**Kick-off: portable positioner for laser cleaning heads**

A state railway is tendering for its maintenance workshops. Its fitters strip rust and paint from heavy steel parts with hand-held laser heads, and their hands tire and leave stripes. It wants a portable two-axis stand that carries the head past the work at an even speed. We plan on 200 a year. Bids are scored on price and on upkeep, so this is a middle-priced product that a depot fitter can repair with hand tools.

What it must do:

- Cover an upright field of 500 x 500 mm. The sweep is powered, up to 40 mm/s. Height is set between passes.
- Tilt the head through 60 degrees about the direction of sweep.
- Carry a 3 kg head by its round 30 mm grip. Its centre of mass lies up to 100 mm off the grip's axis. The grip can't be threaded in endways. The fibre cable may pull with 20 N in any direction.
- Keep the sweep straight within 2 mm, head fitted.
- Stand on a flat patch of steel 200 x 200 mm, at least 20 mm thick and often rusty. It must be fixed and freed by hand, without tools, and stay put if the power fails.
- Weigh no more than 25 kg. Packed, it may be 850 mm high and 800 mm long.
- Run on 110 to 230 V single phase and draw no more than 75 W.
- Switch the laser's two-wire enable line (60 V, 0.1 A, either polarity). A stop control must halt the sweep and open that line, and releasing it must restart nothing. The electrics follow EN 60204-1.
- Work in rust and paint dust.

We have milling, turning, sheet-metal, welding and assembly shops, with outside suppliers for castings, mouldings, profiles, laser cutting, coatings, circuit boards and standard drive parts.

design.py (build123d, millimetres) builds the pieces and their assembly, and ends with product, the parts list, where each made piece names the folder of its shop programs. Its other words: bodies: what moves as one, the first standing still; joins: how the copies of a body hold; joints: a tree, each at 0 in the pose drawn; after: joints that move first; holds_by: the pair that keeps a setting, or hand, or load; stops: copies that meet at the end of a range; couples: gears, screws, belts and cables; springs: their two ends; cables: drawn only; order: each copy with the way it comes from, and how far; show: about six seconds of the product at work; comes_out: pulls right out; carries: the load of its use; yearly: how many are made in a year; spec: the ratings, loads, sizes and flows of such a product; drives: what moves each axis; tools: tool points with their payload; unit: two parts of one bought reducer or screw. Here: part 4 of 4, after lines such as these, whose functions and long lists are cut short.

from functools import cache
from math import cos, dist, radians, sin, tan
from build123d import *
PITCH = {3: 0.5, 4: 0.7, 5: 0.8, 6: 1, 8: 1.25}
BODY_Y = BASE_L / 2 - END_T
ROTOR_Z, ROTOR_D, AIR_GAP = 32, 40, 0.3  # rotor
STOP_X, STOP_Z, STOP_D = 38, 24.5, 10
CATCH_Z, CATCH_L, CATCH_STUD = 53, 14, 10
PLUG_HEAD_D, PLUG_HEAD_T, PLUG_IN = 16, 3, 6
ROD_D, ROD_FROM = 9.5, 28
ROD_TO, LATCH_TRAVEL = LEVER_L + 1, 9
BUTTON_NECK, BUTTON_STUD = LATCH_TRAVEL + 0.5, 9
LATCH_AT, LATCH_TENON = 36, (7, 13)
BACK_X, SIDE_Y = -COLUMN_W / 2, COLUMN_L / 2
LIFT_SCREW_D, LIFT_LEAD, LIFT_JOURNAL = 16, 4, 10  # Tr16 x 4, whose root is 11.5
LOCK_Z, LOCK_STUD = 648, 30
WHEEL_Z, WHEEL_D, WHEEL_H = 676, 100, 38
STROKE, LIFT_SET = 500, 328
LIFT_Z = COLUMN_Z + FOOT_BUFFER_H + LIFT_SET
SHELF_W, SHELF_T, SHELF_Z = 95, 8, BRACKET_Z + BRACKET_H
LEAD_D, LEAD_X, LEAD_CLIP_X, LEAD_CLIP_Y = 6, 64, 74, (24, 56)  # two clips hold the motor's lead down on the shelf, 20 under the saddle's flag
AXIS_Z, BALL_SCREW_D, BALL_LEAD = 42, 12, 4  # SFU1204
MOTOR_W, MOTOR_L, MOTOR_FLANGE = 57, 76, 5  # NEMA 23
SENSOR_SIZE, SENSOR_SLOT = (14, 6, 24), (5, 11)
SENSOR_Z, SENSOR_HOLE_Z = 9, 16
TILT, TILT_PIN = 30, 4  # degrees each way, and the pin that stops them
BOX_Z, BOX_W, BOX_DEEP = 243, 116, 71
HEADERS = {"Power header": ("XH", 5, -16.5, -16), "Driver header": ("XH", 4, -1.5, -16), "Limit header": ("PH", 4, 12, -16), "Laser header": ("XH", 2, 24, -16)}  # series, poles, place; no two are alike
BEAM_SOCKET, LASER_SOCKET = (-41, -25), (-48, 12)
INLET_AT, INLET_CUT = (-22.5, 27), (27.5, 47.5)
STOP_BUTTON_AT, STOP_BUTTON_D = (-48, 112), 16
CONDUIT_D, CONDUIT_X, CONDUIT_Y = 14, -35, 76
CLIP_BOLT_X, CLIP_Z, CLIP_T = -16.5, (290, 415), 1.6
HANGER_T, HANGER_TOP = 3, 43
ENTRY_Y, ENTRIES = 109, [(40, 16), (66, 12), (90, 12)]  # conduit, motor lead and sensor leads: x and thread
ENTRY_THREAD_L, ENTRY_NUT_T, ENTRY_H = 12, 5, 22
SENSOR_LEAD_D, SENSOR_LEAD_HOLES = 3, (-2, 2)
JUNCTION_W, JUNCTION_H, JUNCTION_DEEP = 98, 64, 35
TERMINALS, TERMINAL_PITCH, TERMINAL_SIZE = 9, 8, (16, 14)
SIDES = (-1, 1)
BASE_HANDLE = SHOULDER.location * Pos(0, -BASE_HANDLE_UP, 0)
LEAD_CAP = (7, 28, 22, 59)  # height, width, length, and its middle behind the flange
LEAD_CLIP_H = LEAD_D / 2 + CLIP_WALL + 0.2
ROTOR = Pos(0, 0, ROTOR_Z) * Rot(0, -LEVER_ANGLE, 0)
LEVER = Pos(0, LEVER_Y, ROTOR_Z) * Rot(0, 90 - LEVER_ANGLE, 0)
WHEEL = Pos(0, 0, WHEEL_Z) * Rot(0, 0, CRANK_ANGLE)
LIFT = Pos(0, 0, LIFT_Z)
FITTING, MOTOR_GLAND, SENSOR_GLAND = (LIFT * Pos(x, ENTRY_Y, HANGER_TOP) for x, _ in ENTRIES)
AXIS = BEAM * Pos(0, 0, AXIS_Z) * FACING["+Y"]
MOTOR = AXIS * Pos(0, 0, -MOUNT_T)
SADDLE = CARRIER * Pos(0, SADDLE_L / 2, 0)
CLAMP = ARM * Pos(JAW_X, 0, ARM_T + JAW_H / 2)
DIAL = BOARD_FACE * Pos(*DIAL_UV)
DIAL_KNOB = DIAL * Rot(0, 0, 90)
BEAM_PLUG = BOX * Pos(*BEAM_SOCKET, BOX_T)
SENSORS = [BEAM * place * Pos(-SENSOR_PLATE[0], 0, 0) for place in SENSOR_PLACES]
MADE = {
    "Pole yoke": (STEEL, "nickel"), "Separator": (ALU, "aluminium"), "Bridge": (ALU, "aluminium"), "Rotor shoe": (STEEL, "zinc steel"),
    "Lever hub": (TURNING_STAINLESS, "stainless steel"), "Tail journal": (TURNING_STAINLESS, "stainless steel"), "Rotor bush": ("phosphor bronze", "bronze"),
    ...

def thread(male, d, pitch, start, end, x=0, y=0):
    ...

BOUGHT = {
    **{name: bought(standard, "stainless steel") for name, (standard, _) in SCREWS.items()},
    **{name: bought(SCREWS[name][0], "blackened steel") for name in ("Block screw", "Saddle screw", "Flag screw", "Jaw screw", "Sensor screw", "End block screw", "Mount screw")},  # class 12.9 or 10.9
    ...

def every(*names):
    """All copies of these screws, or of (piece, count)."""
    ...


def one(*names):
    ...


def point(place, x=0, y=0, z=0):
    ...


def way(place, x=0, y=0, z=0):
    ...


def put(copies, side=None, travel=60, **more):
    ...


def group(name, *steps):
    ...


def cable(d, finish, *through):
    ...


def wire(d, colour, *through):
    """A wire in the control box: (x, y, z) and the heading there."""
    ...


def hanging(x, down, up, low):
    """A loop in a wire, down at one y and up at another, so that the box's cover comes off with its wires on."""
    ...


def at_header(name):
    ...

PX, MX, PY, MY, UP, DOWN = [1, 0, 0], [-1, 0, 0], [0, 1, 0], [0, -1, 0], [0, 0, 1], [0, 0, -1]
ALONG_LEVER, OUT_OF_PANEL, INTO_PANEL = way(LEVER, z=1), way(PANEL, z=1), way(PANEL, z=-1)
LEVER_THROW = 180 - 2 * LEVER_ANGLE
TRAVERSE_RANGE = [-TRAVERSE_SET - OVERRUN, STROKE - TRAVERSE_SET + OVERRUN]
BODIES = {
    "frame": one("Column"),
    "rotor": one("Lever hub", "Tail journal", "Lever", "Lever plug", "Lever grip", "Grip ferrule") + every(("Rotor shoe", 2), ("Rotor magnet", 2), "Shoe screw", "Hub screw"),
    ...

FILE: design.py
JOINS = [
    *[[f"Fixed magnet-{k}", f"Pole yoke-{j}", "glue"] for k in (1, 2) for j in (1, 2)],
    *[[f"Rotor magnet-{k}", f"Rotor shoe-{j}", "glue"] for k in (1, 2) for j in (1, 2)],
    ["Stop pin-1", "Pole yoke-2", "press"], ["Stop pin-2", "Pole yoke-1", "press"], *[[dowel, "Column-1", "press"] for dowel in every(("Column dowel", 4))],
    *[[dowel, "Beam-1", "press"] for dowel in every(("Beam dowel", 4))],
    ["Separator-1", "Pole yoke-1", "glue"], ["Rotor bush-1", "Front plate-1", "press"], ["Rotor bush-2", "Rear plate-1", "press"], ["Lever grip-1", "Lever-1", "press"],
    *[[nut, "Base shell-1", "weld"] for nut in every(("Handle nut", 2))],  # projection welds, pickled after; the handle's feet cover their marks
    *[[buffer, "Foot-1", "glue"] for buffer in every(("Foot buffer", 2))],
    ["Beam buffer-1", "Retainer-1", "glue"], ["Beam buffer-2", "Ball nut-1", "glue"], ["Sleeve clip-1", "Tilt sleeve-1", "clamp"],
    ["Lift scale-1", "Column-1", "glue"], ["Beam scale-1", "Beam cover-1", "glue"], ["Bezel-1", "Box cover-1", "glue"],
    ["Foot bearing inner-1", "Lift screw-1", "press"],
    ["Coupling-1", "Motor rotor-1", "clamp"], ["Coupling-1", "Ball screw-1", "clamp"], ["Circlip-1", "Ball screw-1", "snap"], ["Tilt pin-1", "Lower jaw-1", "press"],
    *[[copy, "Box chassis-1", "press"] for copy in every(("Lid nut", 4), ("Chassis stud", 4), ("Earth stud", 1))],
    *[[copy, "Box cover-1", "press"] for copy in ["Earth stud-2", *every(("Standoff", 4))]],
    ["Mains inlet-1", "Box chassis-1", "snap"], ["Dust cap-1", "Beam socket-1", "press"], ["Laser socket cap-1", "Laser socket-1", "press"],
    *[[copy, "Panel board-1", "solder"] for copy in one("Display", "Encoder", *HEADERS) + every(("Key", 3))],
]

UNDER_BLOCKS = ["Lift rail screw-7", "Lift rail screw-17", "Beam rail screw-13"]  # the blocks are slid off these
INTO_JUNCTION = [[0, 0, -9], [0, 45, 0]]
ORDER = [
    # magnet base: no steel is brought onto a live magnet. The rotor slides in inside a sleeve of 0.2 brass shim, which is drawn out before the front plate goes on.
    put("Pole yoke-1"), put("Separator-1", MX), put("Pole yoke-2", MX), put("Bridge-1", UP), put(every("Yoke screw"), UP), put(every(("Stop pin", 2)), MY),
    group("rear plate", put("Rear plate-1"), put("Rotor bush-2", MY, 20)), put("@rear plate", PY), put(every("End plate screw")[4:], PY),
    group("rotor", put("Rotor shoe-1"), put(["Lever hub-1", "Tail journal-1"], way(ROTOR, x=-1)), put("Rotor shoe-2", way(ROTOR, x=-1)),
          put(every("Shoe screw")[:2], way(ROTOR, x=1)), put(every("Shoe screw")[2:], way(ROTOR, x=-1)), put("Rotor magnet-1", way(ROTOR, z=1)), put("Rotor magnet-2", way(ROTOR, z=1))),
    put("@rotor", MY, 220), put("Fixed magnet-2", MY, 190), put("Fixed magnet-1", MY, 130),
    group("front plate", put("Front plate-1"), put("Rotor bush-1", PY, 20)), put("@front plate", MY), put(every("End plate screw")[:4], MY), put("Catch pin-1", MY),
    group("lever", put("Lever-1"), put(["Lever grip-1", "Grip ferrule-1"], ALONG_LEVER, 100), put("Push rod-1", ALONG_LEVER, 170), put("Push button-1", ALONG_LEVER), put("Latch-1", PY), put("Latch screw-1", PY),
          put("Latch spring-1", way(LEVER, z=-1)), put("Lever plug-1", way(LEVER, z=-1))),
    put("@lever", ALONG_LEVER, 100), put("Hub screw-1", MY),
    group("shell", put("Base shell-1"), put(every(("Handle nut", 2)), way(BASE_HANDLE, z=-1), 15), put("Base handle-1", way(BASE_HANDLE, z=1)), put(every("Base handle screw"), way(BASE_HANDLE, z=1))),
    put("@shell", UP, 110),
    # column
    group("column", put("Column-1"), put(every(("Column dowel", 4))[:2], DOWN, 20), put(every(("Column dowel", 4))[2:], UP, 20),
          *[put([f"Lift rail-{k}", f"Lift block-{k}"], PX, 80) for k in (1, 2)], put([s for s in every("Lift rail screw") if s not in UNDER_BLOCKS], PX, 80),
          put(UNDER_BLOCKS[:2], PX, 80, aside={"Lift block-1": [0, 0, 60], "Lift block-2": [0, 0, 60]}),
          group("slider", put(["Lift screw-1", "Lift nut-1"]), put("Slider-1", UP, 280), put(every("Lift nut screw"), DOWN), put(["Foot bearing inner-1", "Foot bearing outer-1"], DOWN)),
          put("@slider", PX, 80), put("Wing plate-1", PX), put(every("Wing screw", "Block screw"), PX), put("Column cover-1", PX),
          group("foot", put("Foot-1"), put(every(("Foot buffer", 2)), UP)), put("@foot", DOWN), put(every("Column foot screw", "Cover foot screw"), DOWN),
          group("cap", put("Bearing housing-1"), *[put([f"Top bearing inner-{k}", f"Top bearing outer-{k}"], UP) for k in (1, 2)], put("Cap-1", UP), put(every("Housing screw"), UP)),
          put("Lock collar-1", UP, 90), put("@cap", UP, 90), put(every("Cap screw", "Cover cap screw"), UP), put("Wheel spacer-1", UP), put("Handwheel-1", UP), put("Wheel washer-1", UP), put("Wheel nut-1", UP),
          put("Wheel set screw-1", way(WHEEL, x=-1)), put("Crank grip-1", UP), put("Lock knob-1", MX), put("Lift scale-1", MY), put(every("Blanking screw"), MX),
          put("Column handle-1", MX), put(every("Column handle screw"), MX), put(every(("Conduit clip", 2)), PY), put(every("Clip screw"), PY)),
    put("@column", UP), put(every("Foot screw"), UP),
    # lift carriage and bracket
    put("Carriage plate-1", PX), put(every("Ear screw"), MX), put("Pointer-1", MY), put(every("Pointer screw"), MX), put("Conduit hanger-1", PY), put(every("Hanger screw"), PY),
    put(one("Conduit fitting", "Motor gland", "Sensor gland"), UP), put("Junction box-1", DOWN), put(["Fitting nut-1", *every(("Gland nut", 2))], path=INTO_JUNCTION),
    put("Terminal strip-1", PY), put(every("Terminal screw"), PY), put("Junction lid-1", PY), put(every("Junction lid screw"), PY),
    group("bracket", put("Bracket plate-1"), put(every(("Gusset", 2)), PX), put(every("Gusset screw"), MX), put("Shelf-1", UP), put(every("Shelf screw"), UP)),
    put("@bracket", PX), put(every("Bracket screw"), PX, 100),
    # beam
    group("beam", put("Beam-1"), put(every(("Beam dowel", 4))[:2], MY, 20), put(every(("Beam dowel", 4))[2:], PY, 20),
          put(every(("T-nut", 4))[::2], MY, 70), put(every(("T-nut", 4))[1::2], PY, 500), put(["Beam rail-1", "Beam block-1"], UP), put([s for s in every("Beam rail screw") if s not in UNDER_BLOCKS], UP),
          put(UNDER_BLOCKS[2:], UP, aside={"Beam block-1": [0, -80, 0]}),
          put("Nut carrier-1", UP), put(every("Carrier screw"), UP),
          group("mount", put("Motor mount-1"), *[put([f"Screw bearing inner-{k}", f"Screw bearing outer-{k}"], PY) for k in (1, 2)], put("Retainer-1", PY), put(every("Retainer screw"), PY),
                put("Beam buffer-1", PY)),
          put("@mount", MY), put(every("Mount screw"), MY), put(["Ball screw-1", "Ball nut-1"], PY, 620), put(every("Ball nut screw"), PY, 100), put("Screw spacer-1", MY), put("Locknut-1", MY),
          put("Beam buffer-2", PY, 100), put(["End bearing inner-1", "End bearing outer-1"], PY), put("Circlip-1", MX, 40), put("End block-1", PY), put(every("End block screw"), PY),
          group("motor", put(["Motor-1", "Motor rotor-1"]), put("Coupling-1", PY)), put("@motor", MY), put(every("Motor screw"), MY, 90), put("Beam cover-1", UP), put(every("Beam cover screw"), UP), put("Beam scale-1", MX),
          *[put(f"{name}-{k}", side) for k, side in ((1, MX), (2, PX)) for name in ("Sensor plate", "Sensor plate screw", "Limit sensor", "Sensor screw")],
          put(every(("Saddle side", 2)), UP),
          group("arm", put("Arm-1"), put("Strap post-1", UP), put(every("Post screw"), UP), group("jaw", put("Lower jaw-1"), put("Tilt pin-1", DOWN)), put("@jaw", UP), put(every("Jaw screw"), DOWN)),
          put("@arm", UP), put(every("Saddle screw"), UP), put("Flag-1", MX), put(every("Flag screw")[:2], MX), put("Flag-2", PX), put(every("Flag screw")[2:], PX),
          group("sleeve", put("Tilt sleeve-1"), put("Sleeve clip-1", PY, 30)), put("@sleeve", UP), put("Upper jaw-1", UP), put(every(("Clamp knob", 2)), UP)),
    put("@beam", UP, 160), put(every("Beam screw"), DOWN), put(every(("Lead clip", 2)), UP), put(every("Lead clip screw"), UP),
    # control box
    group("chassis", put("Box chassis-1"), put(every(("Lid nut", 4))[:2], DOWN, 15), put(every(("Lid nut", 4))[2:], UP, 15), put(every(("Chassis stud", 4), ("Earth stud", 1)), PX)),
    put("@chassis", MX), put(every(("Earth washer", 6))[2:], MX), put(every("Box screw"), MX), put("Earth lug-1", MX), put("Earth washer-1", MX), put("Earth nut-1", MX), put(["Power supply-1", "Stepper driver-1"], MX), put(every(("Stud nut", 4)), MX),
    put(["Mains inlet-1", "Beam socket-1", "Laser socket-1"], DOWN, 40), put(["Beam socket nut-1", "Laser socket nut-1"], UP, 15), put(["Dust cap-1", "Laser socket cap-1"], DOWN, 20), put("Beam plug-1", DOWN, 20),
    group("cover", put("Box cover-1"), put(every(("Standoff", 4)), OUT_OF_PANEL, 20), put("Earth stud-2", PY), put("Earth lug-2", MY, 20), put("Earth washer-2", MY, 20), put("Earth nut-2", MY, 20), put("Bezel-1", OUT_OF_PANEL),
          group("board", put("Panel board-1"), put(one("Display") + every(("Key", 3)), OUT_OF_PANEL), put(["Encoder-1", "Encoder shaft-1"], OUT_OF_PANEL), put(one(*HEADERS), INTO_PANEL)),
          put("@board", INTO_PANEL, 90), put(every("Board screw"), INTO_PANEL, 90), put("Speed knob-1", OUT_OF_PANEL), put("Knob set screw-1", way(DIAL_KNOB, x=1), 20),
          put("Stop button-1", PY), put("Stop button nut-1", MY, 30)),
    put("@cover", MX, 90), put(every(("Lid lock washer", 4))[:2], UP, 30), put(every("Lid screw")[:2], UP, 30), put(every(("Lid lock washer", 4))[2:], DOWN, 30), put(every("Lid screw")[2:], DOWN, 30),
]

PLANNED_THREADS = {
    "Catch pin": [thread(True, 6, 1, -2, -CATCH_STUD)],
    "Pole yoke": [{"male": False, "d": 6, "pitch": 1, "from": [STOP_X, s * BODY_Y, CATCH_Z], "to": [STOP_X, s * (BODY_Y - CATCH_STUD - 2), CATCH_Z]} for s in SIDES],
    "Push button": [thread(True, 5, 0.8, -2, -BUTTON_STUD)], "Push rod": [thread(False, 5, 0.8, ROD_TO, ROD_TO - BUTTON_STUD - 2)],
}

# Mains, 110 to 230 V, 1 A: inlet (switch and 2 A fuse in the live core) > power supply.
# Earth: inlet > chassis stud > cover stud, and > beam socket, pole 9 > the motor's frame. Toothed washers under the box's screws bond the column.
# 24 V, 3.75 A, from the power supply: > power header > panel board (0.07 A), and > stop button, first contact > power header > the board's self-holding relay.
# Held 24 V, 1 A, from that relay: > power header > stepper driver (set to 1.3 A peak a phase), > the laser relay's input, and > an input of the controller.
# The stop button, or a loss of mains, drops the relay, and only the reset key, which passes the coil's 8 mA alone, picks it up again. The controller sees it drop, ends the pass, and homes before the next start.
# 5 V, 0.1 A, from the board's switching regulator: controller, display, encoder, keys and the driver's inputs.
# Motor: stepper driver > beam socket, poles 1 to 4 > beam cable in the conduit > terminal strip in the junction box > motor lead. Step, direction and enable: driver header > driver.
# Limit sensors: limit header (24 V, 0 V, two inputs) > beam socket, poles 5 to 8 > beam cable > terminal strip > sensor leads.
# Laser: the board's solid-state relay (60 V, 0.1 A, either way round) > laser header > stop button, second contact > laser socket. There is no brake, encoder on the screw, or fan.
SUPPLY_X, SUPPLY_Z, DRIVER_X = -18, 142, -52.5
DRIVER_Y, TAB_Z, SOCKET_Z = -35.5, 27, 16
CONTACT_X, CONTACT_Y, CONTACT_Z = STOP_BUTTON_AT[0], BOX_W / 2 - 27.5, STOP_BUTTON_AT[1]
MOTOR_LEAD = MOTOR * Pos(-MOTOR_W / 2 - LEAD_CAP[0] / 2, 0, LEAD_CAP[2] / 2 - LEAD_CAP[3])
TERMINAL_DROP = HANGER_T + (JUNCTION_H - TERMINAL_SIZE[0]) / 2
CLIPPED_Z = SHELF_Z + SHELF_T + LEAD_CLIP_H
CONDUIT = [("frame", [CONDUIT_X, CONDUIT_Y, 245], UP), ("frame", [CONDUIT_X, CONDUIT_Y, CLIP_Z[1] + 6], UP), ("frame", [-22, 78, 603], UP), ("frame", [8, 95, 648], [0.87, 0.49, 0]), ("lift", point(FITTING, z=30), DOWN)]


def lead(d, start, heading, *through, gland):
    """A lead that rides on the lift and ends on the terminal strip: (x, y, height over the carriage's underside) and the heading there."""
    return cable(d, "black rubber", ("lift", start, heading), *[("lift", point(LIFT, *at), way) for at, way in through], *[("lift", point(gland, z=z), DOWN) for z in (ENTRY_H, -TERMINAL_DROP)])


CABLES = [
    wire(2, "brown", ((INLET_AT[0], 42, TAB_Z), UP), ((-15, 39, 41), UP)),
    wire(2, "blue", ((INLET_AT[0], 27, TAB_Z), UP), ((-15, 25, 41), UP)),
    wire(2, "green", ((INLET_AT[0], 12, TAB_Z), UP), ((-4, -12, 47), UP)),
    wire(2, "green", ((-4, -12, 47), DOWN), ((-22, -12, 30), MX), ((-64, -12, 60), UP), ((-65, -12, 84), UP), ((-65, 2, 98), PY), ((-65, 16, 84), DOWN), ((-62, 24, 36), DOWN), ((-57, 40, 22), PY), ((-50, 54.5, 37), UP)),
    wire(2, "green", ((-4, -12, 47), DOWN), ((-20, -19, 36), MX), ((-41, -21, SOCKET_Z), DOWN)),
    wire(3, "black", (at_header("Power header"), INTO_PANEL), ((-42, 6, 124), DOWN), *hanging(-39, 0, 24, 60), ((-39, 22, 133), UP), ((-30, 21, SUPPLY_Z), PX), ((SUPPLY_X, 21, SUPPLY_Z), PX)),
    wire(2, "red", ((SUPPLY_X, 33, SUPPLY_Z), MX), ((-32, 33, SUPPLY_Z), MX), ((-48, 14, 134), MY), ((-49, -3, 118), DOWN), *hanging(-48, -3, 17, 72), ((-48, 17, 104), UP), ((CONTACT_X, CONTACT_Y, CONTACT_Z + 4), PY)),
    wire(2, "red", ((CONTACT_X, CONTACT_Y, CONTACT_Z - 4), MY), ((-53, 19, 118), UP), ((-47, 19, 138), UP), (at_header("Power header"), OUT_OF_PANEL)),
    wire(3, "red", (at_header("Power header"), INTO_PANEL), ((-52, 12, 126), DOWN), ((-52, 21, 92), DOWN), *hanging(-52, 21, -7, 38), ((-52, -9, 66), UP), ((DRIVER_X, DRIVER_Y, 78), MY)),
    wire(3, "grey", (at_header("Driver header"), INTO_PANEL), ((-45, 9, 122), DOWN), *hanging(-44, 10, -16, 54), ((-46, -16, 92), UP), ((DRIVER_X, DRIVER_Y, 107), MY)),
    wire(4, "black", ((DRIVER_X, DRIVER_Y, 62), PY), ((-46, -17, 44), DOWN), ((-43, -23, SOCKET_Z), DOWN)),
    wire(3, "grey", (at_header("Limit header"), INTO_PANEL), ((-34, -14, 128), DOWN), ((-12, -12, 96), DOWN), ((-30, -22, 58), DOWN), ((-38, -28, SOCKET_Z), DOWN)),
    wire(3, "grey", (at_header("Laser header"), INTO_PANEL), ((-48, -22, 136), DOWN), ((-58, 0, 118), PY), ((CONTACT_X - 4, CONTACT_Y, CONTACT_Z), PY)),
    wire(3, "grey", ((CONTACT_X + 4, CONTACT_Y, CONTACT_Z), MY), ((-56, 4, 106), MY), ((-58, -14, 88), DOWN), ((-57, 12, 66), PY), ((-52, 36, 46), DOWN), ((*LASER_SOCKET, SOCKET_Z + 8), DOWN), ((*LASER_SOCKET, SOCKET_Z), DOWN)),
    cable(8, "black rubber", ("frame", point(BEAM_PLUG, z=-20), DOWN), ("frame", point(BEAM_PLUG, z=-72), DOWN), ("frame", [-64, 22, 128], [0.35, 0.94, 0]), ("frame", [-40, CONDUIT_Y, 190], UP),
          *CONDUIT, ("lift", point(FITTING, z=-TERMINAL_DROP), DOWN)),
    cable(CONDUIT_D, "#2c2e31 plastic", *CONDUIT, ("lift", point(FITTING, z=2), DOWN)),
    lead(LEAD_D, point(MOTOR_LEAD), PY, ((74, -78, 119), [-0.2, 0.97, -0.14]), ((LEAD_X - 1, -30, 110), [0, 0.9, -0.43]),
         ((LEAD_X, LEAD_CLIP_Y[0] - 6, CLIPPED_Z), PY), ((LEAD_X, ENTRY_Y - 22, CLIPPED_Z), PY), gland=MOTOR_GLAND),
    lead(SENSOR_LEAD_D, point(SENSORS[0], -SENSOR_SIZE[0] / 2, 0, SENSOR_Z), DOWN, ((80, 455, 74), MY), ((95, 418, 78), [0, -0.95, 0.3]), ((95, 390, 86), MY), ((95, 190, 86), MY), ((92, 150, 77), MY),
         ((88, 121, 77), MY), gland=SENSOR_GLAND * Pos(SENSOR_LEAD_HOLES[0], 0, 0)),
    lead(SENSOR_LEAD_D, point(SENSORS[1], -SENSOR_SIZE[0] / 2, 0, SENSOR_Z + 3), DOWN, ((140, 16, 84), PY), ((140, 76, 84), PY), ((125, 104, 77), [-0.9, 0.43, 0]), ((104, ENTRY_Y, 77), MX),
         gland=SENSOR_GLAND * Pos(SENSOR_LEAD_HOLES[1], 0, 0)),
]

product = {
    "name": "Laser cleaning positioner",
    "yearly": 200,
    "pieces": {**{name: {"folder": name.lower().replace(" ", "_"), "material": material, "finish": finish, **({"threads": PLANNED_THREADS[name]} if name in PLANNED_THREADS else {})}
                  for name, (material, finish) in MADE.items()}, **BOUGHT},
    "bodies": BODIES,
    "joins": JOINS,
    "joints": [
        {"name": "magnet", "type": "hinge", "on": "frame", "moves": "rotor", "at": [0, 0, ROTOR_Z], "axis": MY, "range": [0, LEVER_THROW], "after": {"latch": LATCH_TRAVEL}},
        {"name": "latch", "type": "slide", "on": "rotor", "moves": "latch", "at": point(LEVER, z=LATCH_AT), "axis": way(LEVER, z=-1), "range": [0, LATCH_TRAVEL]},
        {"name": "lift", "type": "slide", "on": "frame", "moves": "lift", "at": [0, 0, LIFT_Z], "axis": UP, "range": [-LIFT_SET, STROKE - LIFT_SET], "holds_by": ["Lift nut-1", "Lift screw-1"]},
        {"name": "handwheel", "type": "hinge", "on": "frame", "moves": "lift screw", "at": [0, 0, WHEEL_Z], "axis": DOWN, "holds_by": ["Lock knob-1", "Lock collar-1"]},
        {"name": "lock", "type": "screw", "on": "frame", "moves": "lock", "at": [BACK_X, 0, LOCK_Z], "axis": MX, "pitch": PITCH[5], "range": [0, 15 * 360], "comes_out": True},
        {"name": "traverse", "type": "slide", "on": "lift", "moves": "saddle", "at": point(SADDLE, z=AXIS_Z), "axis": PY, "range": TRAVERSE_RANGE},
        {"name": "motor", "type": "hinge", "on": "lift", "moves": "ball screw", "at": point(AXIS), "axis": PY},
        {"name": "tilt", "type": "hinge", "on": "saddle", "moves": "head sleeve", "at": point(CLAMP), "axis": PY, "range": [-TILT, TILT], "holds_by": ["Upper jaw-1", "Tilt sleeve-1"]},
        {"name": "speed", "type": "hinge", "on": "frame", "moves": "speed knob", "at": point(DIAL), "axis": OUT_OF_PANEL},
    ],
    "stops": [
        {"joint": "magnet", "at": 0, "between": ["Lever-1", "Stop pin-2"]}, {"joint": "magnet", "at": LEVER_THROW, "between": ["Lever-1", "Stop pin-1"]},
        {"joint": "latch", "at": 0, "between": ["Latch-1", "Lever-1"]}, {"joint": "latch", "at": LATCH_TRAVEL, "between": ["Latch-1", "Lever-1"]},
        {"joint": "lift", "at": -LIFT_SET, "between": ["Slider-1", "Foot buffer-1"]}, {"joint": "lift", "at": STROKE - LIFT_SET, "between": ["Slider-1", "Cap-1"]},
        {"joint": "traverse", "at": TRAVERSE_RANGE[0], "between": ["Ball nut-1", "Beam buffer-1"]}, {"joint": "traverse", "at": TRAVERSE_RANGE[1], "between": ["Beam buffer-2", "End block-1"]},
        *[{"joint": "tilt", "at": s * TILT, "between": ["Tilt sleeve-1", "Tilt pin-1"]} for s in SIDES],
    ],
    "couples": [
        {"follows": "handwheel", "drive": "lift", "ratio": 360 / LIFT_LEAD, "between": ["Lift screw-1", "Lift nut-1"], "unit": True},
        {"follows": "motor", "drive": "traverse", "ratio": -360 / BALL_LEAD, "between": ["Ball screw-1", "Ball nut-1"], "unit": True},
    ],
    "springs": [{"copy": "Latch spring-1", "from": ["rotor", point(LEVER, z=PLUG_IN)], "to": ["latch", point(LEVER, z=ROD_FROM)]}],
    # On 1.3 A the motor gives 0.55 N m from rest, 780 N through the 4 mm lead, and 0.37 N m, 520 N, at 600 rpm, which is 40 mm/s.
    "drives": [{"joint": "traverse", "by": ["Motor-1", "Motor rotor-1"], "rated": 500, "peak": 750, "speed": 40}],
    "tools": [{"on": "Tilt sleeve-1", "at": point(CLAMP), "payload_kg": 3}],
    "cables": CABLES,
    "order": ORDER,
    "show": [
        {"move": {"latch": LATCH_TRAVEL}, "seconds": 0.2}, {"move": {"magnet": LEVER_THROW}, "seconds": 1}, {"move": {"latch": 0, "lock": 180}, "seconds": 0.3},
        {"move": {"lift": -260, "tilt": 25}, "seconds": 1.5}, {"move": {"traverse": -420, "speed": 120}, "seconds": 2, "steady": True}, {"move": {"lift": 0, "tilt": 0}, "seconds": 1},
        {"move": {"lock": 0}, "seconds": 0.2}, {"move": {"traverse": 0}, "seconds": 2, "steady": True},
    ],
    "carries": [{"on": ["Tilt sleeve-1"], "newtons": 30}],
    "spec": {"grams": 21000, "volts": 230, "watts": 75, "mates": [["Motor mount-1", "NEMA 23"]]},
}
